Hello,

We supply cleaning machines by catalogue to schools, clinics and small supermarkets. Few of them can still find evening cleaners, so we want to offer a driverless floor scrubber that washes the floor and sucks it dry. We expect to sell 300 a year.

It should scrub a path at least 450 mm wide, do 1,500 m² an hour on a clear run, and work three hours on a charge. It needs at least 25 litres of clean water aboard, and its supports must carry 35 kg of water. Our customers' doorways are 800 mm wide and their aisles 1,300 mm, in which it must turn round. It parks in a bay 1,000 mm deep and 1,150 mm high. Door sills are up to 10 mm. Empty, it may weigh 130 kg, the limit of our delivery lift.

People will lean on its handle. Allow 500 N downward and 400 N forward, without damage and without the machine tipping over. Staff must also be able to push it with the power off. Rinsing the dirty tank, changing brushes and taking off the squeegee should need no tools.

It must use our existing dock. This has two contacts, one above the other, 27 mm apart about a centre 385 mm above the floor, and a water coupling on the centre line at 306 mm. It gives 29 V at up to 30 A, and has an infrared beacon.

The machine works indoors at 5 to 40 °C, among water and detergent, and has to pass IEC 63327.

We would sell it at about 22,000 euros. It may therefore cost us 9,000 to build, with tooling spread over the first 600 machines. How and where the pieces are made is up to you.

Kind regards

**Design reasoning**

## Loads that follow from the brief

I estimate 100 kg empty. With 35 kg of water the weight is 1,324 N. Its centre lies about 107 mm ahead of the drive axle (estimate) and the castor touches 407 ahead, so the castor carries 1,324 × 107/407 = 348 N and each drive wheel 488 N.

The hard case is a kerb met at 1.05 m/s: ½ × 135 × 1.05² = 74 J. Over an assumed 30 mm of give that is 2.5 kN on the castor, or 2.8 with the 20 kg of ballast that the check below asks for. This is a mean: whether the 90 kg castor and its tower stand a peak of twice as much has to be worked out.

## A scrubber inside a 1,000 mm bay

| Choice | Taken | Rejected, and why |
|---|---|---|
| Brushes | two 250 mm discs side by side | one 500 mm disc: adds 250 to the 813 length, giving 1,063 |
| Battery | under the tanks | ahead of the tanks: adds its 195, giving 1,008 |
| Cells | iron phosphate, 23 kg | lead-acid: 2,760 Wh at 35 Wh/kg is 79 kg, so the machine weighs 156 |
| Tanks | side by side | one behind the other: 35 kg of water would move back about 235 and take 343 × 235/407 = 198 N off the castor |
| Drive | two rear wheels, front castor | driven, steered front wheel: 348 N at a grip of 0.5 pushes only 174 N |

Driving the two wheels in opposite directions turns the machine about its axle, within a circle about 1,140 across.

## Getting 135 kg over a sill

A 100 mm radius wheel meets a 10 mm sill 43.6 mm ahead of its axle. Each drive wheel needs 488 × 0.0436 = 21 N·m. A 200 W motor with a 30:1 planetary gearbox gives 15 rated and 30 peak. At 100 rpm the 200 mm wheel runs at 1.05 m/s.

The wheel's middle stands 46 outboard of the chassis cheek. Two 6204 bearings in a turned housing carry it; the outer one takes 488 × 32.4/14 = 1.13 kN, and a sideways shove of 350 N at the floor adds 350 × 100/14 = 2.5 kN, against a static rating of about 6.5 kN. The gearbox shaft passes torque only.

The 4 mm cheek alone would be poor. With 350 N of sideways shove at the floor, its 147 mm wide section at z = 145 sees 74 N·m, or 189 MPa of the steel's 235. The cross plate therefore has a leg down each cheek, 65 wide at its root.

## Brushes and blades that follow the floor

The brush deck hangs on four parallel links 150 long. An actuator lifts it 30 mm, then runs on 20 after the brushes touch, its pin free to move 42 mm in a slot. The deck's weight, about 130 N, does the pressing, so no force control is needed. Each brush needs about 65 × 0.4 × 0.1 = 2.6 N·m; its motor gives 7. The lift's 500 N is ample.

The squeegee has its own actuator and the same kind of slot. It rises 40 at the blades and swings 20° each way, so that it trails through turns. Springs centre it. At 670 mm it overlaps the brushes by 84 on each side.

## Water, and keeping it off the electrics

The clean tank's inside, 190 × 459 × 430 less draft, flutes and corners, holds about 31 litres. The recovery tank works under up to 12 kPa, which puts 2.5 kN on its long side. It has a 7 mm wall and the clean tank 5; both are fluted. Whether the HDPE bears this for hours at 40 °C without buckling or creeping must be calculated, then tested. A float ball shuts the suction when the tank is full.

A seamless drip tray lies between the tanks and the electrics and drains to the floor.

## A handle people lean on

The bar stands on two 14 mm stems, screwed to brackets on steel uprights, so the plastic covers carry none of the load. The bar, taken as resting on its stems, sees 500 × 344/4 = 43 N·m, or 93 MPa. Leaned on 120 to one side, it puts 0.85 of the 500 N on one stem, 91 behind the bracket face. That gives 38.7 N·m: 161 MPa in the tapped stem and about 166 in the 6 mm bracket. Pushing with 400 N at one stem gives 400 × 536 = 214 N·m in its upright at the shelf screw, about 200 MPa. The steel yields at 235.

Two heel rollers behind the axle, 20 above the floor, catch the machine as it tips.

## Pieces for 300 machines a year

An injection mould for the body shell, at perhaps 150,000 euros, would add 250 to each of 600 machines. The cost aim therefore decides for cheap tools on the large covers, and injection moulds for small pieces only.

| Pieces | Material | Process | What it asks of the shape |
|---|---|---|---|
| Body, tanks | HDPE | rotomoulded | round corners, loose fits |
| Skirts, cap, hood, doors | ABS, 3–4 mm | vacuum formed, routed | draft, one open side |
| Chassis | S235, mostly 4 mm | laser cut, welded, powder coated | flat plates, few bends |
| Deck, squeegee arm and carrier | stainless 304 | laser cut, some bent or welded | flat profiles |
| Shelf, electrics plate | aluminium 5052 | laser cut, bent | wide bends |
| Bearing housings; wheel shafts | aluminium 6061; stainless 303 | turned | seats bored in one chucking |
| Squeegee bar | aluminium 6061 | milled | constant height |
| Blades | natural rubber | die cut | flat strip |
| Suction nozzle | PA12 | powder printed | none; too few for a mould with slides |
| Silencer, camera housings, contact carrier | ABS, PBT | injection moulded | draft, even walls |

The body's M6 foot bolts pass through 10 mm holes in the chassis plate. Over 20 °C the body's 749 mm length changes by about 2.2 mm, or 1.1 at each end, and the holes allow 2.

## Power, stopping and wiring

The bought battery holds 25.6 V × 120 Ah = 3,072 Wh. The load is 920 W: brushes 410, vacuum 350, traction 80 and the rest 80. The dock's 29 V suits its eight cells.

The stop button works a two-channel relay that drops two contactors in series and closes the wheel brakes. A lever under the hood frees both brakes by cable for pushing. Motors, actuators, sensors, computer, wheels and brushes are bought too.

Cables run behind and beside the battery. The body's leads are plugged in through a rear hatch, the doorways and the open top. Stretch hoses follow the moving squeegee and the drain.

## Building and servicing it

Weld the chassis; add the castor, wheel drives, deck and squeegee arm, then the wheels, the electrics, the shelf and the tanks. Lower the body over everything. Skirts, panels, battery, cap, handle and hood follow, then brushes and squeegee.

Each side skirt comes off with two thumb screws for a brush change. Two knobs free the squeegee, and its hose pulls off. The hood lifts to reach the recovery tank's 136 mm opening. New blades do need a hex key.

## Check against the brief

| Target | Verdict |
|---|---|
| 450 mm path | 502 over the discs; whether the bristles close the 2 mm gap between them is to be tested; if not, the outer tufts must lean out further |
| 1,500 m²/h | met: 0.502 × 1.05 × 3,600 = 1,900 |
| 3 hours | missed: 3.3 to empty, but it heads for the dock at 20% charge, after 3,072 × 0.8/920 = 2.7; a reserve of 10% would just give 3.0, but the ballast below adds about 80 × 20/135 = 12 W of traction. It must turn back at 5%, after 3,072 × 0.95/932 = 3.13; the 154 Wh left last 0.9 hours with brushes and vacuum off. The load is to be measured: above 970 W the three hours are lost, as they are once the battery has aged to 96% of its capacity, so a larger one must be found or the load cut |
| 25 litres; 35 kg | met: 31 litres; the shelf sees 343 × 410/4 = 35 N·m on 470 × 4²/6 mm³, or 28 MPa of the alloy's 190, even with all the water in the middle |
| 800 doorway | met: 721 over the squeegee's full swing to both sides |
| 1,300 aisle | met: 1,140 |
| Bay 1,000 × 1,150 | met: 860 × 1,040 at most |
| 10 mm sill | torque met; it needs a grip of 0.48, to be tested on wet floors; if it slips, it must cross at a slant, one wheel at a time, and the castor then sets the need: 348 × 25.5/27.5/976 = 0.33 |
| 130 kg | met by estimate: 100 to 113, or 120 with the ballast below; to be weighed |
| Handle strength | bar, stems, brackets and uprights met; missed at the stems' small screwed faces, which need about 16 kN of preload to stay shut, more than a stainless M8 screw can be given: the stems need wider feet. To be worked out and tested: the shelf's tabs, which steady the uprights with up to 400 × (1 + 1.5 × 536/185) = 2.14 kN each, and the uprights' welded feet |
| No tipping at 500 N down or 400 N forward | missed when empty: on the heel rollers 981 × 145/322 = 442 N, or just about 500 if it weighs 113 kg; about 550 with 35 kg of water. With its nose against a wall, a forward push also tips it when empty, from 981 × 306/856 = 351 N. Steel ballast, low under the machine's centre, must bring it to 120 kg empty, for 1,177 × 145/322 = 530 N down and 1,177 × 306/856 = 421 forward. Both rest on an estimated centre of gravity, so both pushes are to be tested on the empty, ballasted machine. Room for up to 2.5 litres of steel has to be found, and a sill then takes 24 N·m of each wheel's 30 |
| Pushing without power; no tools | no tools: met, as long as the suction hose is pushed onto the squeegee without a clip; the lever frees both brakes, but the force to push it with the brushes down is to be tested |
| Dock | contacts and coupling at the given heights; the charging path is fused at 40 A for the dock's 30; a receiver and a camera seek the beacon; docking to be tested |
| Water, 5–40 °C, IEC 63327 | to be tested |
| 9,000 euros | not costed: pieces, work and tooling have to be added up before release; served by the cheap cover tools, flat laser-cut plates and bought drives |

Two more weak spots. At 50 ml/m² a tank covers about 620 m², and then someone must drain the dirty water, long before the battery is empty. On a clear run that is every 620/1,900 = 0.33 hours. This stays open: the buyer must be asked who will do it, or whether the dock can get a drain. The bumper has 22 mm of overtravel, while stopping from 0.25 m/s takes about 21. That is too close for someone's foot: near obstacles it must slow to 0.15 m/s, which even with the ballast takes at most 21 × 0.15/0.25 × 155/135 = 14.5, but makes work along walls slower.

The model below still lacks the ballast, the slower approach, the stems' wider feet and the later return to the dock. The first three protect people and the last gives the three hours on a new battery, so it can't be released without them.

design.py (build123d, millimetres) builds the pieces and their assembly, and ends with product, the parts list, where each made piece names the folder of its shop programs. Its other words: bodies: what moves as one, the first standing still; joins: how the copies of a body hold; joints: a tree, each at 0 in the pose drawn; stops: copies that meet at the end of a range; loops: pins that close a linkage; couples: gears, screws, belts and cables; rolls: how it runs on the floor; springs: their two ends; cables: drawn only; order: each copy with the way it comes from, and how far; show: about six seconds of the product at work; along: threaded on before the wire is fixed; carries: the load of its use; yearly: how many are made in a year; spec: the ratings, loads, sizes and flows of such a product; drives: what moves each axis; tools: tool points with their payload; unit: two parts of one bought reducer or screw. Part 1 of 6:

FILE: design.py
"""Autonomous floor scrubber. x right, y forward, z up; the origin lies on the floor under the drive axle."""
import functools
import math

from build123d import *


CUT, KEEP = Mode.SUBTRACT, Mode.INTERSECT
SIDES = (1, -1)  # right, left
CLEAR = {3: 3.4, 4: 4.5, 5: 5.5, 6: 6.6, 8: 9}  # ISO 273 clearance holes
PITCH = {3: 0.5, 4: 0.7, 5: 0.8, 6: 1, 8: 1.25}

# ---------------------------------------------------------------- sizes of the covers
# A plan is (half width, rear y, front y, fullness)
SKIN = {215: (287, -249, 500, 4), 450: (274, -247, 489, 3.7), 660: (256, -241, 457, 3.5), 850: (237, -227, 403, 3.5), 1030: (208, -178, 335, 3.6)}
RING_POINTS = 64
BODY_WALL, COVER_WALL, COVER_PLAY = 5, 3, 0.1
FOOT_Z, FOOT_RADIUS, FOOT_FLANGE = 215, 10, 40
STEP_DEPTH, STEP_HEIGHT = 4, 18  # the soft step under the rear panel
NECK_RAMP, NECK_PLAY, MOULD_TOP, SEAM_FALL, NECK_FALL = 12, 3, 945, 0.2, 0.15  # the play takes 1% of scatter in the moulding; rubber nuts fill it
PANEL_FLANGE, PANEL_CREASE, PANEL_BULGE = 25, 10, 2.5
BAND_TOP = [(-150, 790), (-63, 735), (-17, 693), (24, 634), (50, 557), (58, 490)]  # y, z
BAND_LOW = [(-160, 747), (-84, 688), (-47, 643), (-12, 582), (16, 512), (30, 450)]
BAND_REAR, BAND_SLOPE, BAND_GAP = -262, 31, 1  # both edges run straight across the rear
BEAD, BEAD_REAR, BEAD_SIDE = (16, 7), [(0, 809), (110, 806), (170, 791)], [(-155, 763), (-75, 709), (-33, 665), (2, 604), (30, 535)]  # width, height; x, z; y, z
CLIP_D, CLIP_HEIGHT, CLIP_FLOOR = 14, 5, 2  # cups under the band's screws
POCKET_Z, POCKET_MOUTH, POCKET_MOUTH_Y, POCKET_FLOOR_Y, POCKET_DRAFT, POCKET_BLEND = 294, (286, 78), -250, -225, 13, 9
CONTACT_Z, CONTACT_FACE, CONTACT_HOLE = 385, (94, 58), (86, 50)
CAMERA_Z, FRONT_CAMERA_Z, CAMERA_FACE, CAMERA_HOLE = 870, 520, (118, 42), (112, 36)
# A brow on the nose tips a second front camera down: with its 58 degree field it sees the floor from 0.2 to 3 m ahead of the bumper
LOOKOUT_Z, LOOKOUT_DIP, LOOKOUT_PROUD, LOOKOUT_HALF, LOOKOUT_ROOF, LOOKOUT_DRAFT, LOOKOUT_EDGE, LOOKOUT_BLEND = 605, 40, 22, (80, 42), 35, 5, 18, 6
DOCK_EYE_Z, DOCK_EYE_FACE, DOCK_EYE_HOLE = 653, (59, 27), (51, 19)
SONAR_X, SONAR_Z, SONAR_THREAD = 96, 422, 16
NIPPLE_Z, NIPPLE_THREAD = 306, 10
SOUND_HOLES = [(80, 871), (100, 887)]  # x, z beside the oval window
HATCH_Z, HATCH = 665, (300, 190)  # behind the rear panel: room for the dock camera and its plug
DOOR_Z, DOORWAY, DOOR_LAP, DOOR_SCREW_X = 372, (380, 140), 22, 70  # service door in front of the electrics
SIDE_DOORWAY, SIDE_DOOR_TOP, SIDE_DOOR_LAP, THUMB_ZS = (-76, 315), 408, 12, (255, 385)  # in the right side: battery, breaker and fuses
THUMB_WASHER = (4, 14, 1.5)  # rubber: it keeps a hand-tight screw from working loose
VENT, DOOR_VENTS, BODY_VENTS = (130, 9), [(140, 232), *((0, 232 + 20 * k) for k in range(3))], [(200, 670 + 20 * k) for k in range(4)]  # cooling air, in low and out high
SCAN_Z, SCAN_SLOT, SCAN_FROM = 254, 28, 370  # the slot runs round both corners, for a field of 200 degrees
FLANK_SONAR, FRONT_SONAR = (355, 470), (130, 520)  # y, z; x, z
CLIFF_AT, CLIFF_THREAD, CLIFF_DIP = (150, 600), 20, 65  # x, z; the beam dips from the sensor's axis, and meets the floor 0.45 m ahead of the castor
SOCKET_AT, SOCKET_THREAD, KEY_AT, KEY_THREAD = (160, 432), 42, (235, 515), 19  # y, z on the left side
TOP_AT, TOP_RISE, TOP_FALL, CREST_START, CREST_RADIUS = (-93, 1002), 9.5, 17, 72, 120
SHOULDER, SEAT_PLAY = 54, 0.25  # fittings allow for the scatter of formed sheet
HOOD_SEAT, CAP_RIM = (184, -139, 261, 3.4), 3
BROW, BROW_FROM = 45, 125  # the flat in front of the hood
HOOD_WALL, SEAT_RAMP, SEAT_LEDGE, HOOD_PLAY = 4, 12, 9, 0.2
SCREEN_Y, SCREEN_FACE, SCREEN_HOLE = -16, (214, 158), (201, 143)
STOP_Y, STOP_HOLE = 212, 22.3  # IEC 60947-5-1 panel hole
FINGER_POINTS, FINGER_DEPTH = (30, 50), 21  # finger scallops in the hood's rear corners
HINGE_X, HINGE_Y, HINGE_RISE, HINGE_REACH, HINGE_PITCH = 42, 254, 5, 24, 24
BAR_D, BAR_WALL, BAR_RADIUS, BAR_SWEEP, BAR_TILT, BAR_APEX = 22, 1.5, 380, 35.5, 14, (0, -245, 946)
POST_X, POST_Z, POST_D, POST_HOLE = 172, 933, 40, 50
SKIRT, SKIRT_Z, SKIRT_DRAFT, SKIRT_SHOULDER = (306, -260, 518, 4.2), 50, 3, 27
SKIRT_SEAMS, SEAM_GAP, SKIRT_LIP = (-45, 215), 1.5, SKIN[FOOT_Z][0] - FOOT_FLANGE + 1
ARCH_Y, ARCH_TOP, ARCH_FALL = -128, 128, 0.08  # the skirt's opening for the squeegee
SKIRT_NOTCH, NOTCH_X = (70, 12), 281  # finger notch in the top front corner of each side skirt
TOOLING_X, TOOLING_YS = 265, (20, 115)  # holes in the hidden lip hold a side skirt on the router's fixture
STUD_X, STUD_YS, STUD_D, STUD_SHOULDER, STUD_PLAY = 256, (-15, 150), 10, 4, 0.4  # the side skirts hang on studs and come off for the brush change
RAIL_X, RAIL_Y, RAIL_Z, RAIL_PLATE, RAIL_SCREW_X = 284, (-60, 230), 80, 8, 291  # a rail backs each side skirt's hem and laps both its neighbours
STAY_YS, SKIRT_SCREW_YS, SKIRT_SCREW, RAIL_TAP = (110, 218), (-25, 180), 14, 11
RECEIVER = (94, 46, 8)
PLATE = 4  # chassis steel
UNDER_Z, STUD_THREAD = FOOT_Z - PLATE, PLATE - 0.5
SKIRT_TOP = UNDER_Z - COVER_PLAY
FOOT_BOLT_INSET, FOOT_HOLE, FOOT_WASHER = 25, 10, (6.4, 17, 3)  # wide holes let the body shrink and swell against the steel
INSERT_M4, INSERT_M6, WELL_NUT, PRESS_NUT, KNURL_BITE = (5, 5), (9, 7), (8, 12), 6, 0.08  # diameter, length


# ---------------------------------------------------------------- features
def rod(d, z0, z1, at=((0, 0),), mode=Mode.ADD):
    """A round boss or hole along z at each point or place."""
    with Locations(*at), Locations((0, 0, (z0 + z1) / 2)):
        Cylinder(d / 2, abs(z1 - z0), mode=mode)


def block(x, y, z, mode=Mode.ADD):
    """A block between two values on each axis."""
    with Locations(tuple(sum(span) / 2 for span in (x, y, z))):
        Box(*(abs(b - a) for a, b in (x, y, z)), mode=mode)


def pad(size, radius, z0, z1, on=Plane.XY, at=((0, 0),), mode=Mode.ADD, draft=0):
    """A rounded rectangle raised from z0 to z1 over a plane; without a radius its ends are half round."""
    with BuildSketch(on.offset(z0)) as outline:
        with Locations(*at):
            RectangleRounded(*size, radius) if radius else SlotOverall(*size)
    extrude(outline.sketch, z1 - z0, dir=on.z_dir, taper=draft, mode=mode)


def hexagon(flats, z0, z1, mode=Mode.ADD):
    with BuildSketch(Plane.XY.offset(z0)) as outline:
        RegularPolygon(flats / 2, 6, major_radius=False)
    extrude(outline.sketch, z1 - z0, mode=mode)


def profile(corners):
    """A flat face through corners (u, v) or (u, v, radius)."""
    if sum(a[0] * b[1] - a[1] * b[0] for a, b in zip(corners, corners[1:] + corners[:1])) < 0:
        corners = corners[::-1]
    with BuildSketch() as outline:
        Polygon(*[c[:2] for c in corners], align=None)
        for u, v, radius in (c for c in corners if len(c) == 3):
            fillet(outline.vertices().sort_by_distance((u, v, 0))[0], radius)
    return outline.sketch


def turned(corners, mode=Mode.ADD):
    """A half section (radius, z), revolved about z."""
    revolve(Plane.XZ * profile(corners), Axis.Z, mode=mode)


def both(half):
    return -half, half


def grown(size, by):
    return tuple(s + by for s in size)


def facing(at, way, x_dir=None):
    """A place whose z axis points that way."""
    return Plane(origin=at, x_dir=x_dir or ((0, 1, 0) if way[0] else (1, 0, 0)), z_dir=way).location


def sunk(places, by):
    return [place * Pos(0, 0, -by) for place in places]


def flipped(places, by=0):
    return [place * Rot(180, 0, 0) for place in sunk(places, by)]


# ---------------------------------------------------------------- the skin
def plan_at(z):
    return [sum(plan[i] * math.prod((z - q) / (h - q) for q in SKIN if q != h) for h, plan in SKIN.items()) for i in range(4)]


def plan_point(plan, k):
    """Point k of a plan, and its outward normal."""
    half, rear, front, n = plan
    turn, long = math.tau * (k / RING_POINTS + 1 / 8), (front - rear) / 2
    c, s = math.cos(turn), math.sin(turn)
    r = (abs(c) ** n + abs(s) ** n) ** (-1 / n)
    out = Vector(math.copysign(abs(c) ** (n - 1), c) / half, math.copysign(abs(s) ** (n - 1), s) / long)
    return Vector(half * r * c, rear + long + long * r * s), out.normalized()


def skin_normal(p):
    def fullness(x, y, plan):
        half, rear, front, n = plan
        return abs(x / half) ** n + abs((2 * y - rear - front) / (front - rear)) ** n
    x, y, z, step = p.X, p.Y, p.Z, 0.01
    plan = plan_at(z)
    here = fullness(x, y, plan)
    return Vector(fullness(x + step, y, plan) - here, fullness(x, y + step, plan) - here, fullness(x, y, plan_at(z + step)) - here).normalized()


def value(size, y):
    return size(y) if callable(size) else size


def recess_share(y):
    """The recess under the rear panel dies away along the sides."""
    fade = min(max((-40 - y) / 160, 0), 1)
    return fade * fade * (3 - 2 * fade)


def skin_ring(level, off=0, recess=0):
    """Points round the skin, off outside it, at a height that may vary with y."""
    points = []
    for k in range(RING_POINTS):
        z = value(level, 0)
        for _ in range(3 if callable(level) else 1):
            p = plan_point(plan_at(z), k)[0] + (0, 0, z)
            normal = skin_normal(p)
            p += Vector(normal.X, normal.Y) * ((off - recess * recess_share(p.Y)) / (1 - normal.Z ** 2))
            z = value(level, p.Y)
        points.append(Vector(p.X, p.Y, z))
    return points


def skin_rings(low, high, count, off, recess=0):
    return [skin_ring(lambda y: value(low, y) + (value(high, y) - value(low, y)) * i / (count - 1), off, recess) for i in range(count)]


def plan_ring(plan, level, off=0):
    flat = [p + out * off for p, out in (plan_point(plan, k) for k in range(RING_POINTS))]
    return [Vector(p.X, p.Y, value(level, p.Y)) for p in flat]


def hoop(points):
    return Wire([Edge.make_spline(points, periodic=True, parameters=list(range(len(points) + 1)))])


def blend(start, corner, end):
    """Rings on the curve that rounds a corner ring."""
    return [[a * (1 - t) ** 2 + b * (2 * t * (1 - t)) + c * t ** 2 for a, b, c in zip(start, corner, end)] for t in (i / 5 for i in range(6))]


def lofted(*zones):
    """A solid through zones of rings: smooth within a zone, creased between zones, flat at both ends."""
    faces, last = [Face(hoop(zones[0][0]))], []
    for zone in zones:
        faces += Shell.make_loft([hoop(ring) for ring in last + zone]).faces()
        last = zone[-1:]
    return Solid(Shell(faces + [Face(hoop(last[0]))])).fix()


def inset_zones(wall, *zones):
    """The zones of the face that lies one wall inside, mitred at the creases."""
    rings, up = [ring for zone in zones for ring in zone], Vector(0, 0, 1)

    def inner(i, k):
        p, run = rings[i][k], rings[i][(k + 1) % RING_POINTS] - rings[i][k - 1]
        below = run.cross(p - rings[i - 1][k]).normalized() if i else -up
        above = run.cross(rings[i + 1][k] - p).normalized() if i + 1 < len(rings) else up
        return p - (below + above) * (wall / (1 + below.dot(above)))
    moved = ([inner(i, k) for k in range(RING_POINTS)] for i in range(len(rings)))
    return [[next(moved) for _ in zone] for zone in zones]


def end_spot(x, z, off=0, end=-1):
    """The tangent plane on the rear (or front) of the skin."""
    half, rear, front, n = plan_at(z)
    return spot(Vector(x, (rear + front + end * (front - rear) * (1 - abs(x / half) ** n) ** (1 / n)) / 2, z), off)


def side_spot(side, y, z, off=0):
    half, rear, front, n = plan_at(z)
    return spot(Vector(side * half * (1 - abs((2 * y - rear - front) / (front - rear)) ** n) ** (1 / n), y, z), off)


def spot(p, off):
    normal = skin_normal(p)
    return Plane(p + normal * off, Vector(0, 0, 1).cross(normal), normal)


def cap_seam(y):
    return 860 - SEAM_FALL * y


def neck_top(y):
    return 879 - NECK_FALL * y


def panel_edge(y):
    return 524 - 100 * math.tanh((y + 247) / 200 + ((y + 247) / 225) ** 2)


CREST = (CREST_START + CREST_RADIUS * math.sin(math.radians(TOP_RISE)),
         TOP_AT[1] + (CREST_START - TOP_AT[0]) * math.tan(math.radians(TOP_RISE)) - CREST_RADIUS * math.cos(math.radians(TOP_RISE)))


def top_slope(y, depth=0):
    return min(max(math.asin(min(max((y - CREST[0]) / (CREST_RADIUS - depth), -1), 1)), -math.radians(TOP_RISE)), math.radians(TOP_FALL))


def top_level(depth=0):
    """Height along y of the top, or of the face at a depth under it: a rise, a round crest and a fall."""
    def level(y):
        a = top_slope(y, depth)
        return CREST[1] + (CREST_RADIUS - depth - (y - CREST[0]) * math.sin(a)) / math.cos(a)
    return level


def top_spot(x, y):
    return Plane((x, y, top_level(-SEAT_PLAY)(y)), (1, 0, 0), (0, math.sin(top_slope(y)), math.cos(top_slope(y))))


def foot_outline(inset, z):
    return Face(hoop(plan_ring(SKIN[FOOT_Z], z, -inset)))


def foot_bolt(plane):
    p = plane.origin - Vector(plane.z_dir.X, plane.z_dir.Y).normalized() * FOOT_BOLT_INSET
    return round(p.X), round(p.Y)


OVERLAY = COVER_WALL + COVER_PLAY
CONTACT_PLANE = end_spot(0, CONTACT_Z, -STEP_DEPTH)
LOOKOUT = Plane(end_spot(0, LOOKOUT_Z, LOOKOUT_PROUD, 1).origin, (-1, 0, 0), Vector(0, 1, 0).rotate(Axis.X, -LOOKOUT_DIP))
CAMERA_PLANES = [end_spot(0, CAMERA_Z), end_spot(0, FRONT_CAMERA_Z, end=1), LOOKOUT]
DOCK_EYE_PLANE = end_spot(0, DOCK_EYE_Z, OVERLAY + PANEL_BULGE)
SONARS = [p.location for p in (*(end_spot(s * SONAR_X, SONAR_Z, -STEP_DEPTH) for s in SIDES), *(side_spot(s, *FLANK_SONAR) for s in SIDES),
                               *(end_spot(s * FRONT_SONAR[0], FRONT_SONAR[1], end=1) for s in SIDES))]
CLIFF_SENSORS = [end_spot(s * CLIFF_AT[0], CLIFF_AT[1], end=1).location for s in SIDES]
NIPPLE = facing((0, POCKET_FLOOR_Y, NIPPLE_Z), (0, -1, 0))
SOCKET, KEY_SWITCH = side_spot(-1, *SOCKET_AT).location, side_spot(-1, *KEY_AT).location
PANEL_SCREWS = [p.location for p in (end_spot(0, 539, OVERLAY), *(end_spot(s * 186, 525, OVERLAY) for s in SIDES), *(side_spot(s, -109, 460, OVERLAY) for s in SIDES))]
BAND_SCREWS = [p.location for p in (end_spot(0, 828, OVERLAY), *(side_spot(s, y, z, OVERLAY) for y, z in ((-180, 797), (13, 627)) for s in SIDES))]
CAP_SCREWS = [p.location for p in (*(side_spot(s, 250, 826) for s in SIDES), *(end_spot(s * 90, 796, end=1) for s in SIDES))]
DOOR_SCREWS = [end_spot(i * x, DOOR_Z + j * z, OVERLAY, 1).location for i in SIDES for j in SIDES
               for x, z in ((DOOR_SCREW_X, (DOORWAY[1] + DOOR_LAP) / 2), ((DOORWAY[0] + DOOR_LAP) / 2, DOORWAY[1] / 2 - DOOR_LAP))]
THUMB_SCREWS = [side_spot(1, y, z, OVERLAY - STEP_DEPTH * recess_share(y)).location for y in (SIDE_DOORWAY[0] - DOOR_LAP / 2, SIDE_DOORWAY[1] + DOOR_LAP / 2) for z in THUMB_ZS]
FOOT_BOLTS = [foot_bolt(p) for p in (*(end_spot(s * 120, FOOT_Z) for s in SIDES), *(side_spot(s, y, FOOT_Z) for y in (-140, 345) for s in SIDES),
                                     *(end_spot(s * 105, FOOT_Z, end=1) for s in SIDES))]
SKIRT_STUDS = [(s * STUD_X, y) for s in SIDES for y in STUD_YS]
SCREEN_PLANE, STOP_PLANE = top_spot(0, SCREEN_Y), top_spot(0, STOP_Y)
HINGES = [top_spot(s * HINGE_X, HINGE_Y).location for s in SIDES]
CAP_HINGE_SCREWS, HOOD_HINGE_SCREWS = ([h * Pos(s * HINGE_PITCH / 2, way * HINGE_REACH) for h in HINGES for s in SIDES] for way in SIDES)


def rim_of(solid):
    """The edges round the highest pocket or boss in a solid's skin."""
    return ShapeList(wire for face in solid.faces() for wire in face.inner_wires()).sort_by(Axis.Z)[-1].edges()


def pocket_plug(wall):
    """The rear pocket, grown by a wall."""
    depth = POCKET_FLOOR_Y - POCKET_MOUTH_Y
    slope = POCKET_DRAFT / depth
    mouth = grown(POCKET_MOUTH, 2 * wall * math.hypot(1, slope))
    with BuildPart() as plug:
        for deep in (0, depth + wall):
            with BuildSketch(Plane.XZ.offset(-POCKET_MOUTH_Y - deep)), Locations((0, POCKET_Z)):
                SlotOverall(*grown(mouth, -2 * slope * deep))
        loft(ruled=True)
        fillet(plug.faces().sort_by(Axis.Y)[-1].edges(), 7 + wall)
    return plug.part


def lookout_brow(wall):
    """The floor camera's seat, less a wall; its back lies inside the body."""
    (wide, high), back = LOOKOUT_HALF, 60
    face, ridge = LOOKOUT.origin, LOOKOUT.from_local_coords((0, high, 0))
    flanks = [Plane(face + (s * wide, 0, 0), z_dir=Vector(s, 0, 0).rotate(Axis.Z, s * LOOKOUT_DRAFT)) for s in SIDES]
    with BuildPart() as brow:
        with Locations(face):
            Box(4 * wide, 2 * back, 8 * high)
        for plane in (LOOKOUT, Plane(ridge, z_dir=Vector(0, 0, 1).rotate(Axis.X, -LOOKOUT_ROOF)), *flanks):
            split(bisect_by=plane.offset(-wall), keep=Keep.BOTTOM)
        fillet(brow.edges() - brow.faces().sort_by(Axis.Y)[0].edges(), LOOKOUT_EDGE - wall)
    return brow.part


@functools.cache
def body_solid(wall):
    """The body as it leaves the mould, or the room inside its wall."""
    radius = FOOT_RADIUS - wall
    foot = [skin_ring(FOOT_Z + FOOT_RADIUS - radius * math.cos(a), radius * math.sin(a) - FOOT_RADIUS, STEP_DEPTH) for a in (math.pi * i / 10 for i in range(6))]
    lower = skin_rings(FOOT_Z + FOOT_RADIUS, lambda y: panel_edge(y) - STEP_HEIGHT, 5, -wall, STEP_DEPTH)[1:]
    upper = skin_rings(panel_edge, lambda y: cap_seam(y) - NECK_RAMP - wall / 3, 7, -wall)
    neck = skin_rings(lambda y: cap_seam(y) - 1 - wall / 3, MOULD_TOP - FOOT_RADIUS, 5, -wall - COVER_WALL - NECK_PLAY)
    crown = blend(neck[-1], skin_ring(MOULD_TOP - wall, -wall - COVER_WALL - NECK_PLAY), skin_ring(MOULD_TOP - wall, -2 * FOOT_RADIUS))[1:]
    with BuildPart() as body:
        add(lofted(foot, lower, upper[:1], upper[1:], neck[:1], neck[1:], crown))
        add(pocket_plug(wall), mode=CUT)
        fillet(rim_of(body), POCKET_BLEND - wall)
        add(lookout_brow(wall))
        fillet(rim_of(body), LOOKOUT_BLEND + wall)
    return body.part


def make_body():
    with BuildPart() as body:
        add(body_solid(0))
        add(body_solid(BODY_WALL), mode=CUT)
        extrude(Plane.YZ * profile([(-300, neck_top(-300)), (500, neck_top(500)), (500, 1000), (-300, 1000)]), 300, both=True, mode=CUT)
        extrude(foot_outline(FOOT_FLANGE, FOOT_Z), 2 * BODY_WALL, both=True, mode=CUT)
        pad(HATCH, 30, 180, 270, Plane.XZ, [(0, HATCH_Z)], CUT)
        pad(DOORWAY, 20, -520, -400, Plane.XZ, [(0, DOOR_Z)], CUT)
        pad((SIDE_DOORWAY[1] - SIDE_DOORWAY[0], 2 * (SIDE_DOOR_TOP - FOOT_Z)), 20, 200, 300, Plane.YZ, [(sum(SIDE_DOORWAY) / 2, FOOT_Z)], CUT)
        pad(VENT, 0, 200, 300, Plane.YZ, BODY_VENTS, CUT)
        pad((400, SCAN_SLOT), 0, *both(300), Plane.YZ, [(SCAN_FROM + 200, SCAN_Z)], CUT)
        pad(CONTACT_HOLE, 5, 230, 270, Plane.XZ, [(0, CONTACT_PLANE.origin.Z)], CUT)
        for plane in CAMERA_PLANES:
            pad(CAMERA_HOLE, 0, -12, 5, plane, mode=CUT)
        rod(SONAR_THREAD + 0.5, -9, 3, SONARS, CUT)
        rod(CLIFF_THREAD + 0.5, -9, 3, CLIFF_SENSORS, CUT)
        rod(NIPPLE_THREAD + 0.5, -9, 3, [NIPPLE], CUT)
        rod(SOCKET_THREAD + 1, -9, 3, [SOCKET], CUT)
        rod(KEY_THREAD + 0.5, -9, 3, [KEY_SWITCH], CUT)
        rod(4.5, -9, 3, [end_spot(*at).location for at in SOUND_HOLES] + [side_spot(s, -84, 858).location for s in SIDES], CUT)
        rod(INSERT_M4[0], -12, 1, PANEL_SCREWS + BAND_SCREWS + DOOR_SCREWS + THUMB_SCREWS, CUT)
        rod(WELL_NUT[0], -14, 1, CAP_SCREWS, CUT)
        rod(INSERT_M6[0], FOOT_Z - 1, FOOT_Z + BODY_WALL + 1, FOOT_BOLTS, CUT)
    return body.part


def band_edge(points):
    """An edge seen from the side: a straight from the rear, then a curve. Gives its rear end and the curve."""
    way = Vector(1, -math.tan(math.radians(BAND_SLOPE)))
    rear = Vector(points[0]) + way * (BAND_REAR - points[0][0])
    Line(rear, points[0])
    return rear, Spline(*points, tangents=(way, Spline(*points, mode=Mode.PRIVATE) % 1))


def make_rear_panel():
    with BuildPart() as panel:
        add(panel_solid(COVER_WALL))
        add(panel_solid(0), mode=CUT)
        with BuildSketch(Plane.YZ):
            with BuildLine():
                rear, arch = band_edge([(y - BAND_GAP, z - BAND_GAP) for y, z in BAND_LOW])
                low, hem = band_edge([(y, panel_edge(y) + 1) for y in range(-160, 20, 28)])
                Spline(arch @ 1, hem @ 1, tangents=(arch % 1, -(hem % 1)))
                Line(rear, low)
            make_face()
        extrude(amount=320, both=True, mode=KEEP)
        pad(DOCK_EYE_HOLE, 5, 200, 270, Plane.XZ, [(0, DOCK_EYE_PLANE.origin.Z)], CUT)
        rod(CLEAR[4], -6, 2, PANEL_SCREWS, CUT)
    return panel.part


@functools.cache
def panel_solid(wall):
    """The rear panel's inner or outer face: a screw flange that lies on the body, a crease and the bulge."""
    off, past = COVER_PLAY + wall, 12 - wall
    flange = skin_rings(lambda y: panel_edge(y) - past, lambda y: panel_edge(y) + PANEL_FLANGE - wall / 8, 3, off)
    bulge = skin_rings(lambda y: panel_edge(y) + PANEL_FLANGE + PANEL_CREASE - wall / 8, 810 + past, 7, off + PANEL_BULGE)
    return lofted([skin_ring(400 - past, off), flange[0]], flange[1:], bulge[:1], bulge[1:])


@functools.cache
def band_solid(wall):
    return lofted(skin_rings(380 + wall, 900 - wall, 8, COVER_PLAY + wall))


def make_band():
    with BuildPart() as band:
        add(band_solid(COVER_WALL))
        add(band_solid(0), mode=CUT)
        with BuildSketch(Plane.YZ):
            with BuildLine():
                rears, (top, low) = zip(band_edge(BAND_TOP), band_edge(BAND_LOW))
                Spline(top @ 1, low @ 1, tangents=(top % 1, (-1, 0)))
                Line(*rears)
            make_face()
        extrude(amount=320, both=True, mode=KEEP)
        rod(CLEAR[4], -6, 2, BAND_SCREWS, CUT)
    return band.part


def make_band_bead():
    right = [end_spot(*at).origin for at in BEAD_REAR] + [side_spot(1, *at).origin for at in BEAD_SIDE]
    path, count = Edge.make_spline([Vector(-p.X, p.Y, p.Z) for p in right[:0:-1]] + right), 48
    with BuildPart() as bead:
        for share in (k / count for k in range(count + 1)):
            p = path @ share
            skin = end_spot(p.X, p.Z, OVERLAY) if abs(p.X) < BEAD_REAR[-1][0] else side_spot(math.copysign(1, p.X), p.Y, p.Z, OVERLAY)
            wide = skin.z_dir.cross(path % share)
            with BuildSketch(Plane(skin.origin, wide, wide.cross(skin.z_dir))):
                with BuildLine():
                    crown = ThreePointArc((BEAD[0] / 2, 0), (0, BEAD[1]), (-BEAD[0] / 2, 0))
                    Line(crown @ 1, crown @ 0)
                make_face()
        loft()
    return bead.part


def make_band_clip():
    bore = CLEAR[4] / 2
    with BuildPart() as clip:
        turned([(bore, 0), (CLIP_D / 2, 0), (CLIP_D / 2, CLIP_HEIGHT, 2), (4.2, CLIP_HEIGHT), (4.2, CLIP_FLOOR), (bore, CLIP_FLOOR)])
    return clip.part


def well_plug(wall):
    """The drain hose's well, grown by a wall. Its lower side falls forward and outward, so that drips run off outside."""
    spread = 2 * wall * math.tan(math.radians(45 - WELL_DRAFT / 2))
    with BuildPart() as plug:
        pad(grown((WELL_SPAN[1] - WELL_SPAN[0], WELL_WIDTH), spread), WELL_CORNER + spread / 2, -wall, 70, Plane(WELL_FLOOR), [(sum(WELL_SPAN) / 2, 0)], draft=-WELL_DRAFT)
        fillet(plug.faces().sort_by(Axis.X)[0].edges(), WELL_EDGE + wall)
    return plug.part


@functools.cache
def side_door_solid(wall):
    with BuildPart() as door:
        add(lofted(skin_rings(FOOT_Z - 35 + wall, SIDE_DOOR_TOP + 45 - wall, 5, COVER_PLAY + wall, STEP_DEPTH)))
        add(well_plug(COVER_WALL - wall), mode=CUT)
        fillet(rim_of(door), COVER_WALL + wall)
    return door.part


def make_side_door():
    with BuildPart() as door:
        add(side_door_solid(COVER_WALL))
        add(side_door_solid(0), mode=CUT)
        block((200, 300), (SIDE_DOORWAY[0] - DOOR_LAP, SIDE_DOORWAY[1] + DOOR_LAP), (FOOT_Z, SIDE_DOOR_TOP + SIDE_DOOR_LAP), KEEP)
        pad(VENT, 0, 200, 300, Plane.YZ, DOOR_VENTS, CUT)
        rod(CLEAR[6], -6, 2, THUMB_SCREWS, CUT)
        rod(DRAIN_GROMMET[1], -6, 2, [WELL_ENTRY], CUT)
        rod(PRESS_NUT, -6, 2, [DRAIN_CLIP], CUT)
    return door.part


@functools.cache
def door_solid(wall):
    return lofted(skin_rings(DOOR_Z - 125 + wall, DOOR_Z + 125 - wall, 5, COVER_PLAY + wall))


def make_door():
    with BuildPart() as door:
        add(door_solid(COVER_WALL))
        add(door_solid(0), mode=CUT)
        block(both(DOORWAY[0] / 2 + DOOR_LAP), (400, 520), grown(both(DOORWAY[1] / 2 + DOOR_LAP), DOOR_Z), KEEP)
        rod(CLEAR[4], -6, 2, DOOR_SCREWS, CUT)
    return door.part


@functools.cache
def cap_solid(wall):
    top, ledge = top_level(), top_level(HOOD_WALL + HOOD_PLAY)
    side = skin_rings(750, lambda y: top(y) - SHOULDER, 6, 0)
    rim = [p + (0, BROW * max((p.Y - BROW_FROM) / (HOOD_SEAT[2] - BROW_FROM), 0) ** 1.5) for p in plan_ring(HOOD_SEAT, 0, CAP_RIM)]
    shoulder = blend(side[-1], skin_ring(top), [Vector(p.X, p.Y, top(p.Y)) for p in rim])[1:]
    return lofted(*inset_zones(wall, side, shoulder, [plan_ring(HOOD_SEAT, top)], [plan_ring(HOOD_SEAT, ledge, -SEAT_RAMP)],
                               [plan_ring(HOOD_SEAT, ledge, -SEAT_RAMP - 2.5 * SEAT_LEDGE)], [plan_ring((70, -20, 140, 2.5), 985)]))


def seat_outline(inset, way, scallop=0):
    """The outline of the hood's seat as the router sees it from that way."""
    view = Plane((0, CREST_START, TOP_AT[1]), z_dir=way)
    dents = {k + step: scallop * math.cos(step * math.pi / 6) ** 2 for k in FINGER_POINTS for step in range(-2, 3)}
    points = [p - plan_point(HOOD_SEAT, k)[1] * dents.get(k, 0) for k, p in enumerate(plan_ring(HOOD_SEAT, top_level(HOOD_WALL), -inset))]
    return Face(hoop([p - view.z_dir * view.to_local_coords(p).Z for p in points]))


def make_cap():
    with BuildPart() as cap:
        add(cap_solid(0))
        add(cap_solid(COVER_WALL), mode=CUT)
        extrude(Plane.YZ * profile([(-300, cap_seam(-300)), (500, cap_seam(500)), (500, 700), (-300, 700)]), 300, both=True, mode=CUT)
        extrude(seat_outline(SEAT_RAMP + SEAT_LEDGE, (0, SEAM_FALL, 1)), 70, both=True, mode=CUT)
        rod(POST_HOLE, 120, 215, [facing((s * POST_X, 0, POST_Z), (0, -1, 0)) for s in SIDES], CUT)
        rod(CLEAR[4], -6, 2, CAP_SCREWS, CUT)
        rod(PRESS_NUT, -6, 2, CAP_HINGE_SCREWS, CUT)
    return cap.part


def top_solid(depth):
    """All that lies under the top face, or under a face at that depth."""
    level, radius = top_level(depth), CREST_RADIUS - depth
    start, end = CREST[0] - radius * math.sin(math.radians(TOP_RISE)), CREST[0] + radius * math.sin(math.radians(TOP_FALL))
    rear, front = HOOD_SEAT[1] - 10, HOOD_SEAT[2] + 15
    with BuildPart() as solid:
        with BuildSketch(Plane.YZ):
            with BuildLine():
                ThreePointArc(*[(y, level(y)) for y in (start, CREST[0], end)])
                Polyline((end, level(end)), (front, level(front)), (front, 900), (rear, 900), (rear, level(rear)), (start, level(start)))
            make_face()
        extrude(amount=HOOD_SEAT[0] + 10, both=True)
    return solid.part


def make_hood():
    with BuildPart() as hood:
        add(top_solid(0))
        add(top_solid(HOOD_WALL), mode=CUT)
        extrude(seat_outline(SEAT_RAMP + 0.6, SCREEN_PLANE.z_dir, FINGER_DEPTH), 70, both=True, mode=KEEP)
        pad(SCREEN_HOLE, 5, -8, 2, SCREEN_PLANE, mode=CUT)
        rod(STOP_HOLE, -8, 2, [STOP_PLANE.location], CUT)
        rod(PRESS_NUT, -8, 2, HOOD_HINGE_SCREWS, CUT)
    return hood.part


def skirt_ring(level, off=0):
    """Points round the skirt's drafted wall."""
    points = [(p, out, value(level, p.Y)) for p, out in (plan_point(SKIRT, k) for k in range(RING_POINTS))]
    return [p + out * (off - (z - SKIRT_Z) * math.tan(math.radians(SKIRT_DRAFT))) + (0, 0, z) for p, out, z in points]


@functools.cache
def skirt_solid(wall):
    """The four skirts are formed as one tub. Its shoulder drops toward the rear."""
    def drop(y):
        return 17 * min(max((-100 - y) / 150, 0), 1.1) ** 2
    side, corner = (skirt_ring(lambda y: z - drop(y)) for z in (SKIRT_TOP - 24, SKIRT_TOP))
    return lofted(*inset_zones(wall, [skirt_ring(SKIRT_Z - 45), side], blend(side, corner, plan_ring(SKIRT, SKIRT_TOP, -SKIRT_SHOULDER))[1:]))


@functools.cache
def skirt_tub():
    with BuildPart() as tub:
        add(skirt_solid(0))
        add(skirt_solid(COVER_WALL), mode=CUT)
        block(both(320), (-300, 550), (0, SKIRT_Z), CUT)
        extrude(foot_outline(FOOT_FLANGE, UNDER_Z), 2 * COVER_WALL, both=True, mode=CUT)
        rod(FOOT_HOLE, UNDER_Z - 5, FOOT_Z, FOOT_BOLTS, CUT)
    return tub.part


def make_rear_skirt():
    with BuildPart() as skirt:
        add(skirt_tub())
        block(both(320), (-300, SKIRT_SEAMS[0] - SEAM_GAP), (0, 250), KEEP)
        extrude(Plane.YZ * profile([(ARCH_Y + 6, 30), (ARCH_Y, ARCH_TOP, 18), (-270, ARCH_TOP + ARCH_FALL * (ARCH_Y + 270)), (-270, 30)]), 320, both=True, mode=CUT)
        pad((RECEIVER[0] + 2, 60), 4.5, 190, FOOT_Z, at=[(0, -214)], mode=CUT)  # notch for the dock receiver
    return skirt.part


def skirt_spot(side, y, off=0):
    """A place on the skirt at the height of the rail's middle, z level and outward."""
    (half, rear, front, n), z = SKIRT, RAIL_Z + RAIL_PLATE / 2
    v = (2 * y - rear - front) / (front - rear)
    u = (1 - abs(v) ** n) ** (1 / n)
    out = Vector(side * u ** (n - 1) / half, 2 * math.copysign(abs(v) ** (n - 1), v) / (front - rear)).normalized()
    return Plane(Vector(side * half * u, y, z) + out * (off - (z - SKIRT_Z) * math.tan(math.radians(SKIRT_DRAFT))), (0, 0, 1), out).location


SKIRT_SCREWS = [skirt_spot(s, y) for s in SIDES for y in SKIRT_SCREW_YS]
RAIL_TAPS, RAIL_TOP = [skirt_spot(1, y, -COVER_WALL) for y in SKIRT_SCREW_YS], RAIL_Z + RAIL_PLATE


def side_skirt(side):
    """Open slots in its lip slide onto the studs; two thumb screws hold it to the rail."""
    lip, slot, long = (SKIRT_TOP - COVER_WALL - 1, FOOT_Z), STUD_D + STUD_PLAY, 40
    add(skirt_tub())
    block((side * SKIRT_LIP, side * 320), SKIRT_SEAMS, (0, 250), KEEP)
    pad(SKIRT_NOTCH[::-1], 5, SKIRT_Z, FOOT_Z, at=[(side * NOTCH_X, SKIRT_SEAMS[1])], mode=CUT)
    pad((long + slot, slot), 0, *lip, at=[(side * (STUD_X - long / 2), y) for y in STUD_YS], mode=CUT)
    for y in STUD_YS:
        mouth = [(SKIRT_LIP - 1, slot / 2 + 2), (SKIRT_LIP + 3, slot / 2)]
        extrude(Pos(0, y, lip[0]) * profile([(side * x, s * half) for s in SIDES for x, half in mouth[::s]]), lip[1] - lip[0], mode=CUT)
    rod(CLEAR[4], *lip, [(side * TOOLING_X, y) for y in TOOLING_YS], CUT)
    rod(CLEAR[6], -6, 2, SKIRT_SCREWS, CUT)


def make_skirt_rail():
    with BuildPart() as rail:
        extrude(Face(hoop(skirt_ring(RAIL_TOP, -COVER_WALL - COVER_PLAY / 2))), RAIL_PLATE, dir=(0, 0, -1))
        block((RAIL_X, 320), RAIL_Y, (RAIL_Z, RAIL_TOP), KEEP)
        rod(CLEAR[4], RAIL_Z, RAIL_TOP, [(RAIL_SCREW_X, y) for y in STAY_YS], CUT)
        rod(4, -RAIL_TAP, 1, RAIL_TAPS, CUT)
    return rail.part


def make_skirt_stay():
    root, step, foot, bead = CHEEK_X + PLATE, SKIRT_LIP - 4, 2 * RAIL_SCREW_X - RAIL_X, 6
    with BuildPart() as stay:  # it reaches from the cheek, over the raised deck, down to the rail
        extrude(profile([(root, UNDER_Z - bead), (root + bead, UNDER_Z), (step, UNDER_Z), (step, 200, 4), (290, 186, 12), (foot, RAIL_TOP), (RAIL_X, RAIL_TOP), (272, 170, 15), (root, 184)]),
                RAIL_PLATE / 2, both=True)
        rod(4, 0, RAIL_TAP, [facing((RAIL_SCREW_X, RAIL_TOP, 0), (0, 1, 0))], CUT)
    return stay.part


def make_right_skirt():
    with BuildPart() as skirt:
        side_skirt(1)
    return skirt.part


def make_left_skirt():
    with BuildPart() as skirt:
        side_skirt(-1)
    return skirt.part


def make_front_skirt():
    with BuildPart() as skirt:
        add(skirt_tub())
        block(both(320), (SKIRT_SEAMS[1] + SEAM_GAP, 550), (0, 250), KEEP)
        rod(6, -15, 5, [BUMPER_LEAD], CUT)
    return skirt.part


BUMPER_Z, BUMPER_PROUD, BUMPER_FROM = (70, 110), 30, 460  # near anything the scanner slows the robot to 0.25 m/s, from which it stands in 21 mm
BUMPER_LEAD = facing((-90, SKIRT[2], sum(BUMPER_Z) / 2), (0, 1, 0))


def make_bumper_strip():
    low, high = BUMPER_Z
    with BuildPart() as strip:
        add(lofted([skirt_ring(low, BUMPER_PROUD / 2), skirt_ring((low + high) / 2, BUMPER_PROUD), skirt_ring(high, BUMPER_PROUD / 2)]))
        add(skirt_solid(0), mode=CUT)
        block(both(320), (BUMPER_FROM, 550), (0, 250), KEEP)
    return strip.part


# ---------------------------------------------------------------- push bar
BAR_PLACE = Pos(*BAR_APEX) * Rot(-BAR_TILT, 0, 0) * Pos(0, BAR_RADIUS, 0)  # the centre of its arc
BRACKET_Y = -135  # the face that the bar is bolted to
STEM_D = 14


def bar_spot(angle):
    """A place on the bar's centre line, z along the tube."""
    return BAR_PLACE * Rot(0, 0, angle) * Pos(0, -BAR_RADIUS, 0) * Rot(0, 90, 0)


STEM_SPOT = bar_spot(math.degrees(math.asin(POST_X / BAR_RADIUS)))
STEM_AT = STEM_SPOT.position
STEM_LENGTH = round(BRACKET_Y - STEM_AT.Y)
STEMS = [facing((s * POST_X, BRACKET_Y, STEM_AT.Z), (0, -1, 0), (1, 0, 0)) for s in SIDES]


def make_push_bar():
    with BuildPart() as bar:
        with BuildSketch(Plane(bar_spot(-BAR_SWEEP))):
            Circle(BAR_D / 2)
            Circle(BAR_D / 2 - BAR_WALL, mode=CUT)
        revolve(axis=Axis(BAR_PLACE), revolution_arc=2 * BAR_SWEEP)
        rod(STEM_D + 0.2, 0, STEM_LENGTH + 0.5, STEMS, CUT)
    return bar.part


BAR_WAY = Plane(STEM_SPOT).z_dir
SLEEVES = [facing(stem.position, (0, -1, 0), (s * BAR_WAY.X, 0, BAR_WAY.Z)) for s, stem in zip(SIDES, STEMS)]
WELD_ROOM = 20


def make_post_sleeve():
    seat, end, bore, step = BAR_D / 2 + 0.3, STEM_LENGTH + 6, STEM_D / 2 + 0.1, STEM_LENGTH - WELD_ROOM
    with BuildPart() as sleeve:
        turned([(bore + 0.5, 0), (POST_D / 2, 0), (POST_D / 2 - 1, end, 7), (bore + 3.4, end), (bore + 3, step), (bore, step)])
        with BuildSketch(Plane((0, 0, STEM_LENGTH - 0.6), (0, 1, 0), (math.hypot(BAR_WAY.X, BAR_WAY.Z), 0, -BAR_WAY.Y))):  # saddle for the bar, open to the rear
            Circle(seat)
            Polygon((seat, 0), (1.5 * seat, 30), (-1.5 * seat, 30), (-seat, 0), align=None)
        extrude(amount=POST_D, both=True, mode=CUT)
    return sleeve.part


# ---------------------------------------------------------------- sizes of the running gear
WHEEL_D, WHEEL_WIDTH, TRACK = 200, 50, 480
AXLE_Z = WHEEL_D / 2
CHEEK_X, LUG_X, FORK_X = 190, 45, 11  # inner faces of the cheeks, link lugs and actuator forks
CROSS_Y, CROSS_Z, RIB_Y, RIB_HEIGHT = 45, 120, 363, 48
RIB_Z = UNDER_Z - RIB_HEIGHT
LEG_Z, LEG_FOOT, LEG_ROOT = 62, 18, 65  # the cross plate's legs brace the cheeks down past the axles
CHEEK_FRONT, CHEEK_Z = 56, 54  # the cheek's edges ahead of and under the axle, which leave land for the leg's weld
EDGE_BREAK = 0.3  # the cheek's free edges are brushed, as a hand can meet its heel under the skirt
TOWER_HALF, TOWER_LONG, TOWER_PLATE, STRINGER_TAIL = 74, 38, 8, 22  # the castor tower's legs run on, through the rib, as two stringers
HEEL_AT, HEEL_D, HEEL_WIDTH, HEEL_EYE = (-105, 35), 30, 16, 11  # y, z: anti-tip rollers 20 over the floor, so that the tyres keep their grip over a 20 sill
GEAR_PCD, GEAR_RATIO = 70, 30  # 60 mm planetary gearbox
BEARING, TIGHT = (20, 47, 14), 0.01  # 6204, on k6 and in K7
SEAL = (25, 40, 7)  # DIN 3760 A
HOUSING_D, HOUSING_FLANGE, HOUSING_FLANGE_D, HOUSING_END = 58, 10, 84, 43  # outward from the cheek
PILOT_END, BEARING_AT, HUB_AT, HUB_LENGTH = 6, 6.6, 48, 28
COLLAR_AT = BEARING_AT + 2 * BEARING[2]
BEARING_SHIM = (37, 46.8, 0.5)  # DIN 988, between the gearbox's pilot and the outer rings: picked at assembly for 0.05 to 0.15 of end play
STUB_D, STUB_LENGTH = 14, 30  # gearbox shafts
WHEEL_KEY, STUB_KEY = (6, 20, 3.5, 61), (5, 20, 3, -15)  # DIN 6885: width, length, depth in the shaft, middle
CASTOR_Y, CASTOR_HEIGHT, CASTOR_D, CASTOR_TRAIL, CASTOR_HOLES = 437, 100, 75, 30, (61.5, 51.5)
BRUSH_X, BRUSH_Y, BRUSH_D, BRISTLES, BRUSH_TOP = 126, 230, 250, 30, 45
HUB_D, HUB_TOP, HUB_FLATS, MAGNET_RING, MAGNET = 68, 59, 30, 27, (10, 3)
HUB_LEAD, FUNNEL_D = 2, 44  # lowered onto a brush and turned, the hub finds its socket
DECK_Z, DECK_PLATE, DECK_RADIUS, RIM, RIM_HEIGHT, CURTAIN = 70, 3, 128, 2, 25, 3
DECK_TOP = DECK_Z + DECK_PLATE
CURTAIN_SLEEVE, CURTAIN_WASHER = (4.2, 6, 4), (4.3, 16, 1)  # the curtain hangs in slots on sleeves, and rides up as the bristles wear
BRUSH_PCD, JET_REACH, JET_D, TEE_X = 72, 60, 10, 72
LINK, LINK_DROP, LINK_Y, LINK_ZS, LINK_PLATE = 150, 25, 70, (135, 175), 8
MAST_Y = LINK_Y + math.sqrt(LINK ** 2 - LINK_DROP ** 2)
PIVOT_D, BUSH_D, PIVOT_HOLE, PIN_HOLE, FORK_PLAY = 10, 12, 8.2, 6.3, 0.6
DECK_PIN_Y, ARM_PIN_Y, TOP_PIN_Z, RETRACTED, STROKE, EYE = 255, -95, 325, 155, 50, 21
FLOAT = 42  # the ears' slot, which lasts until the heel rollers touch
OVERRUN, ARM_OVERRUN = 20, 12  # how far each rod runs on after its load has met the floor; the deck's covers 15 of wear and 5 of flex in the bristles
FLOAT_PIN, PIN_WASHER = 35, (6.2, 14, 1.5)  # the lower pins' shoulder leaves 2 of end play over fork and washers
LIFT = STROKE - OVERRUN
LOW_PIN_Z = TOP_PIN_Z - RETRACTED - LIFT

# ---------------------------------------------------------------- sizes of the squeegee
SQUEEGEE_HALF, SQUEEGEE_Z, BLADE_HALF = 300, (21, 45), 335
REAR_ARC, FRONT_ARC = (-236, 960), (-196, 2050)  # y in the middle, radius
REAR_BLADE, FRONT_BLADE, STRAP, STRAP_Z, STUD_Z = 4, 3, 1.5, (17, 44), 33
BLADE_PINS_X, BLADE_END_X, FRONT_SCREWS_X, LATCH_X, END_CLAMP = (-135, -66, 66, 135), 288, (-262, -172, -70, 70, 172, 262), -215, (20, 36, 2)
THROAT_Y, THROAT, NOZZLE_SCREW_X, NOZZLE_FLANGE = -216, (84, 22), 54, 4
INNER_KNOB, OUTER_KNOB, KNOB_D, KNOB_HEIGHT = (94, -212), (156, -206), 50, 24
ROLLER_Y, ROLLER_D, ROLLER_SPACER = -252, 30, 20
SWING_Y, SWING, GUIDE_REACH = -50, 20, 85
ARM_Z, ARM_PIVOT_Z, ARM_REAR, ARM_STROKE = 54, 78, -160, 21
CARRIER_TOP = SQUEEGEE_Z[1] + PLATE
THRUST_PAD, PAD_Y, ARM_WAIST, SLIDE_WASHER = 4.8, (-149, -34), 43, (10.2, 24, 1)  # 3/16 inch acetal between carrier and arm, with 0.2 of play
SPRING_ENDS, SPRING_Z, SPRING_D, SPRING_WIRE, ANCHOR_D = ((62, -60), (31, 25)), 33, 18, 2, 5  # on the carrier, on the arm
HOSE_D, PIPE_WALL = 32, 2  # suction hose bore; wall of the standpipe

# ---------------------------------------------------------------- sizes of the bay and tanks, all
WALL_X, WALL_Y, WALL_SHEET, WALL_FLANGE, WALL_SCREW_X, DRIVER_HOLE = 222, (-110, 328), 2, 30, 205, 12
WALL_FOOT_YS, WALL_TOP_YS, TIE_Y, WINDOW_AT, PORTAL_Y = (-75, 202, 316), (12, 118), 224, (30, 325), (-50, 188)
BATTERY, BATTERY_AT, SKID, BATTERY_EAR, EAR_Z, GUIDE_PIN, GUIDE_PITCH = (400, 195, 188), (2, 85.5), 4, 3, 238, 10, 120
BATTERY_BOLT_YS = (PORTAL_Y[0] - 12, PORTAL_Y[1] + 12)
SHELF_Z, SHELF_HALF, TRAY_LIP, TRAY_CORNER, TAB_LENGTH, TONGUE = 430, 228, 30, (205, 350), 42, (95, -196)
SHELF_TOP = SHELF_Z + PLATE
PAN_HALF, PAN_Y, PAN_WALL, PAN_DEPTH, PAN_CORNER, PAN_EDGE = 222, (-107, 371), 1.9, 26, 30, 6  # a seamless drip tray under both tanks
PAN_FLOOR = SHELF_TOP + COVER_PLAY + PAN_WALL
PAN_SLEEVE, PAN_HOLE = (6.2, 10, 2), 11  # the shelf's screws clamp on sleeves, not on the plastic
TANK_PAD, PAD_XS, SEAL_WASHER = (30, 360, 4), (-170, -65, 40, 175), (6.2, 19, 1.5)  # the tanks stand on strips, between which spills run to the tray's outlet
SPILL_AT, SPILL_THREAD, SPILL_BORE, SPILL_GROMMET, SPILL_HOLES = (45, -72), 20, 16, (20, 25), [(70, -118), (106, -182)]  # the hoses of tray and overflow end under the chassis
UPRIGHT, UPRIGHT_X, UPRIGHT_TOP, UPRIGHT_SCREW_Z = (40, 20, 2), 165, 920, 400  # EN 10305-5 tube

CRUSH_SLEEVE, CRUSH_HOLE = (6.2, 9, UPRIGHT[1] - UPRIGHT[2]), 9.2  # through the tube's rear wall, so that the screw clamps its front wall
BRACKET_PLATE, BRACKET_X, BRACKET_Z = 6, (100, 185), (874, 950)
UPRIGHT_Y = (BRACKET_Y + BRACKET_PLATE, BRACKET_Y + BRACKET_PLATE + UPRIGHT[1])
# The tanks stand side by side, so that the water stays ahead of the drive axle as it passes from one to the other
RECOVERY, CLEAN = (-15, 217, 7, 100, 160), (-17, -217, 5, -116, 110)  # inner x, outer x, wall, x and diameter of the neck
TANK_Y, TANK_Z, TANK_TOP, TANK_CORNERS, TANK_EDGE, TANK_DRAFT = (-103, 366), PAN_FLOOR + TANK_PAD[2], 880, (40, 95), 13, 1
FLUTE_YS, FLUTE = (12, 118, 224), (72, 27)  # flutes stiffen the walls against the vacuum
FILLER_Y, FILLER_HEIGHT, FILLER_RIM = 65, 24, 12
LEVELS_AT, LEVEL_D, OVERFLOW_AT = [(140, 178), (-120, 170)], 20, (-60, -65)  # the overflow lies under the neck's rim, and is the breather too
STRAP_BAR, TIE_ROD = (426, 30, 6), 475
FLOAT_AT, CAGE_D, CAGE_DEPTH, BALL_D, SEAT_Z = (60, 180), 70, 88, 56, 840  # the ball seats with the water 20 under the inlet's lip
VACUUM_AT, VACUUM_D, VACUUM_EARS, INLET_LENGTH, HORN, GASKET = (-68, -131), 145, 81, 40, (82, 54, 26), 3
STUB_PIPE, TANK_SEAL, ELBOW_BEND, ELBOW_SOCKET = 25, 4, 24, 17
# The standpipe rises behind the recovery tank, through a grommet in the shelf, to a connector that is clamped in the tank's wall above the water
INLET_X, INLET_Z, STANDPIPE, INLET_STUB, INLET_REACH, INLET_MITRE = 64, 838, 420, 30, 101, 33
CONNECTOR_THREAD, CONNECTOR_FLANGE, CONNECTOR_WASHER, BASKET_WINDOW, BASKET_KEY = 42, 54, 2, 44, 10
INLET_FRAME = Pos(INLET_X, TANK_Y[0], TANK_Z) * Rot(-TANK_DRAFT, 0, 0) * Pos(0, 0, INLET_Z - TANK_Z)  # on the tank's rear wall, y into the tank
STANDPIPE_TOP = INLET_FRAME * Pos(0, -INLET_STUB - ELBOW_BEND, -ELBOW_BEND)
STANDPIPE_AT = (INLET_X, round((STANDPIPE_TOP * Pos(0, 0, SHELF_Z - STANDPIPE_TOP.position.Z)).position.Y))
DRAIN_AT, SUMP, SUMP_HOLE, DRAIN_Z, DRAIN_TAIL, OUTLET_AT = (115, -48), (70, 26), 80, 385, 35, (-120, -45)
# The drain hose lies outside, capped, in a well that is formed in the side door; lengths along the stowed hose
STOWED_X, STOWED_DIP, VALVE_AT, CLIP_AT, DRAIN_GROMMET = 256, 18, 288, 318, (31, 36)
WELL_X, WELL_SPAN, WELL_WIDTH, WELL_CORNER, WELL_EDGE, WELL_DRAFT = 230, (88, 355), 76, 16, 5.5, 8
STOWED = Pos(STOWED_X, DRAIN_AT[1], DRAIN_Z) * Rot(-STOWED_DIP, 0, 0)
WELL_FLOOR = STOWED * facing((WELL_X - STOWED_X, 0, 0), (1, 0, 0))
WELL_ENTRY = WELL_FLOOR * Pos(WELL_SPAN[0], 0) * Rot(0, 90 - WELL_DRAFT, 0) * Pos(WELL_X - STOWED_X, 0)
DRAIN_VALVE, DRAIN_CLIP = STOWED * Pos(0, VALVE_AT), WELL_FLOOR * Pos(CLIP_AT, 0)
GASKET_FREE, SEAL_SQUEEZE, LID_STRETCH = 4, 1.4, 2.6  # rubber is drawn free, into what it presses on
PANEL_Y, PANEL_HALF, BOARD_Z, BOARD, BOARD_HOLES, BOARD_SPACER, BOARD_THICK = 335, 182, 350, (170, 100), (120, 90), 15, 1.6
COVER_ROOM, COVER_DEPTH, COVER_SKIN, COVER_FLANGE, COVER_HOLES, ENTRY_X = (326, 116), 78, 2, (360, 132), (346, 80), 135  # the cover passes the front doorway
GROMMET_HOLE, GROMMETS_AT, SUCTION_HOLE, EXHAUST_HOLE = 36, [(-110, 385), (168, 300), (108, -128)], (57, -168), (-153, -77)
LEAD_HOLE, LEADS_AT = 16, [(-30, -178), (-134, -166)]  # dock receiver, left drop sensor
DROP_X, DROP_Y = 155, -144  # the drop sensors look down between the heel rollers and the raised squeegee, however it has swung
SILENCER_X, SILENCER_Y, SILENCER_DEPTH, SILENCER_WALL, SILENCER_EDGE, LINER = (-184, -121, -46), (-198, -122, -46), 64, 2.5, 5, 10
SILENCER_EARS = [(-165, -39), (-90, -39), (-39, -135), (-128, -186)]
BRAKE_X, BRAKE_ARM, BRAKE_TURN, RELEASE_TURN = 44, 45, 15, 45  # the brakes' hand release
RELEASE_DRUM = 20  # its radius winds in 15.7 of wire: 11.8 for the arms, the rest for free play and the sheaths' give
BOWDEN_D, BOWDEN_WIRE, BOWDENS_AT = 5, 1.6, [(s * BRAKE_X, -BRAKE_ARM) for s in SIDES]
ADJUSTER_Z, ADJUSTER_THREAD, SHEATH_SEAT, SHEATH_STOPS = FOOT_Z + 13, 25, 4, [(-27, -RELEASE_DRUM, z) for z in (21, 27)]  # each sheath ends in a socket: on the lever's base, and in an adjuster in the chassis
EXHAUST_GROMMET, SUCTION_GROMMET = (38, 46), (60, 64)  # bore, hole; the suction hose bears on its grommet as the squeegee swings
UNIT_FOOT, GROMMET_LIP = 3, 2.5
CLINCH = {4: (5.4, 7.9, 2), 6: (8.7, 11, 4)}  # self-clinching nuts: hole, diameter, height
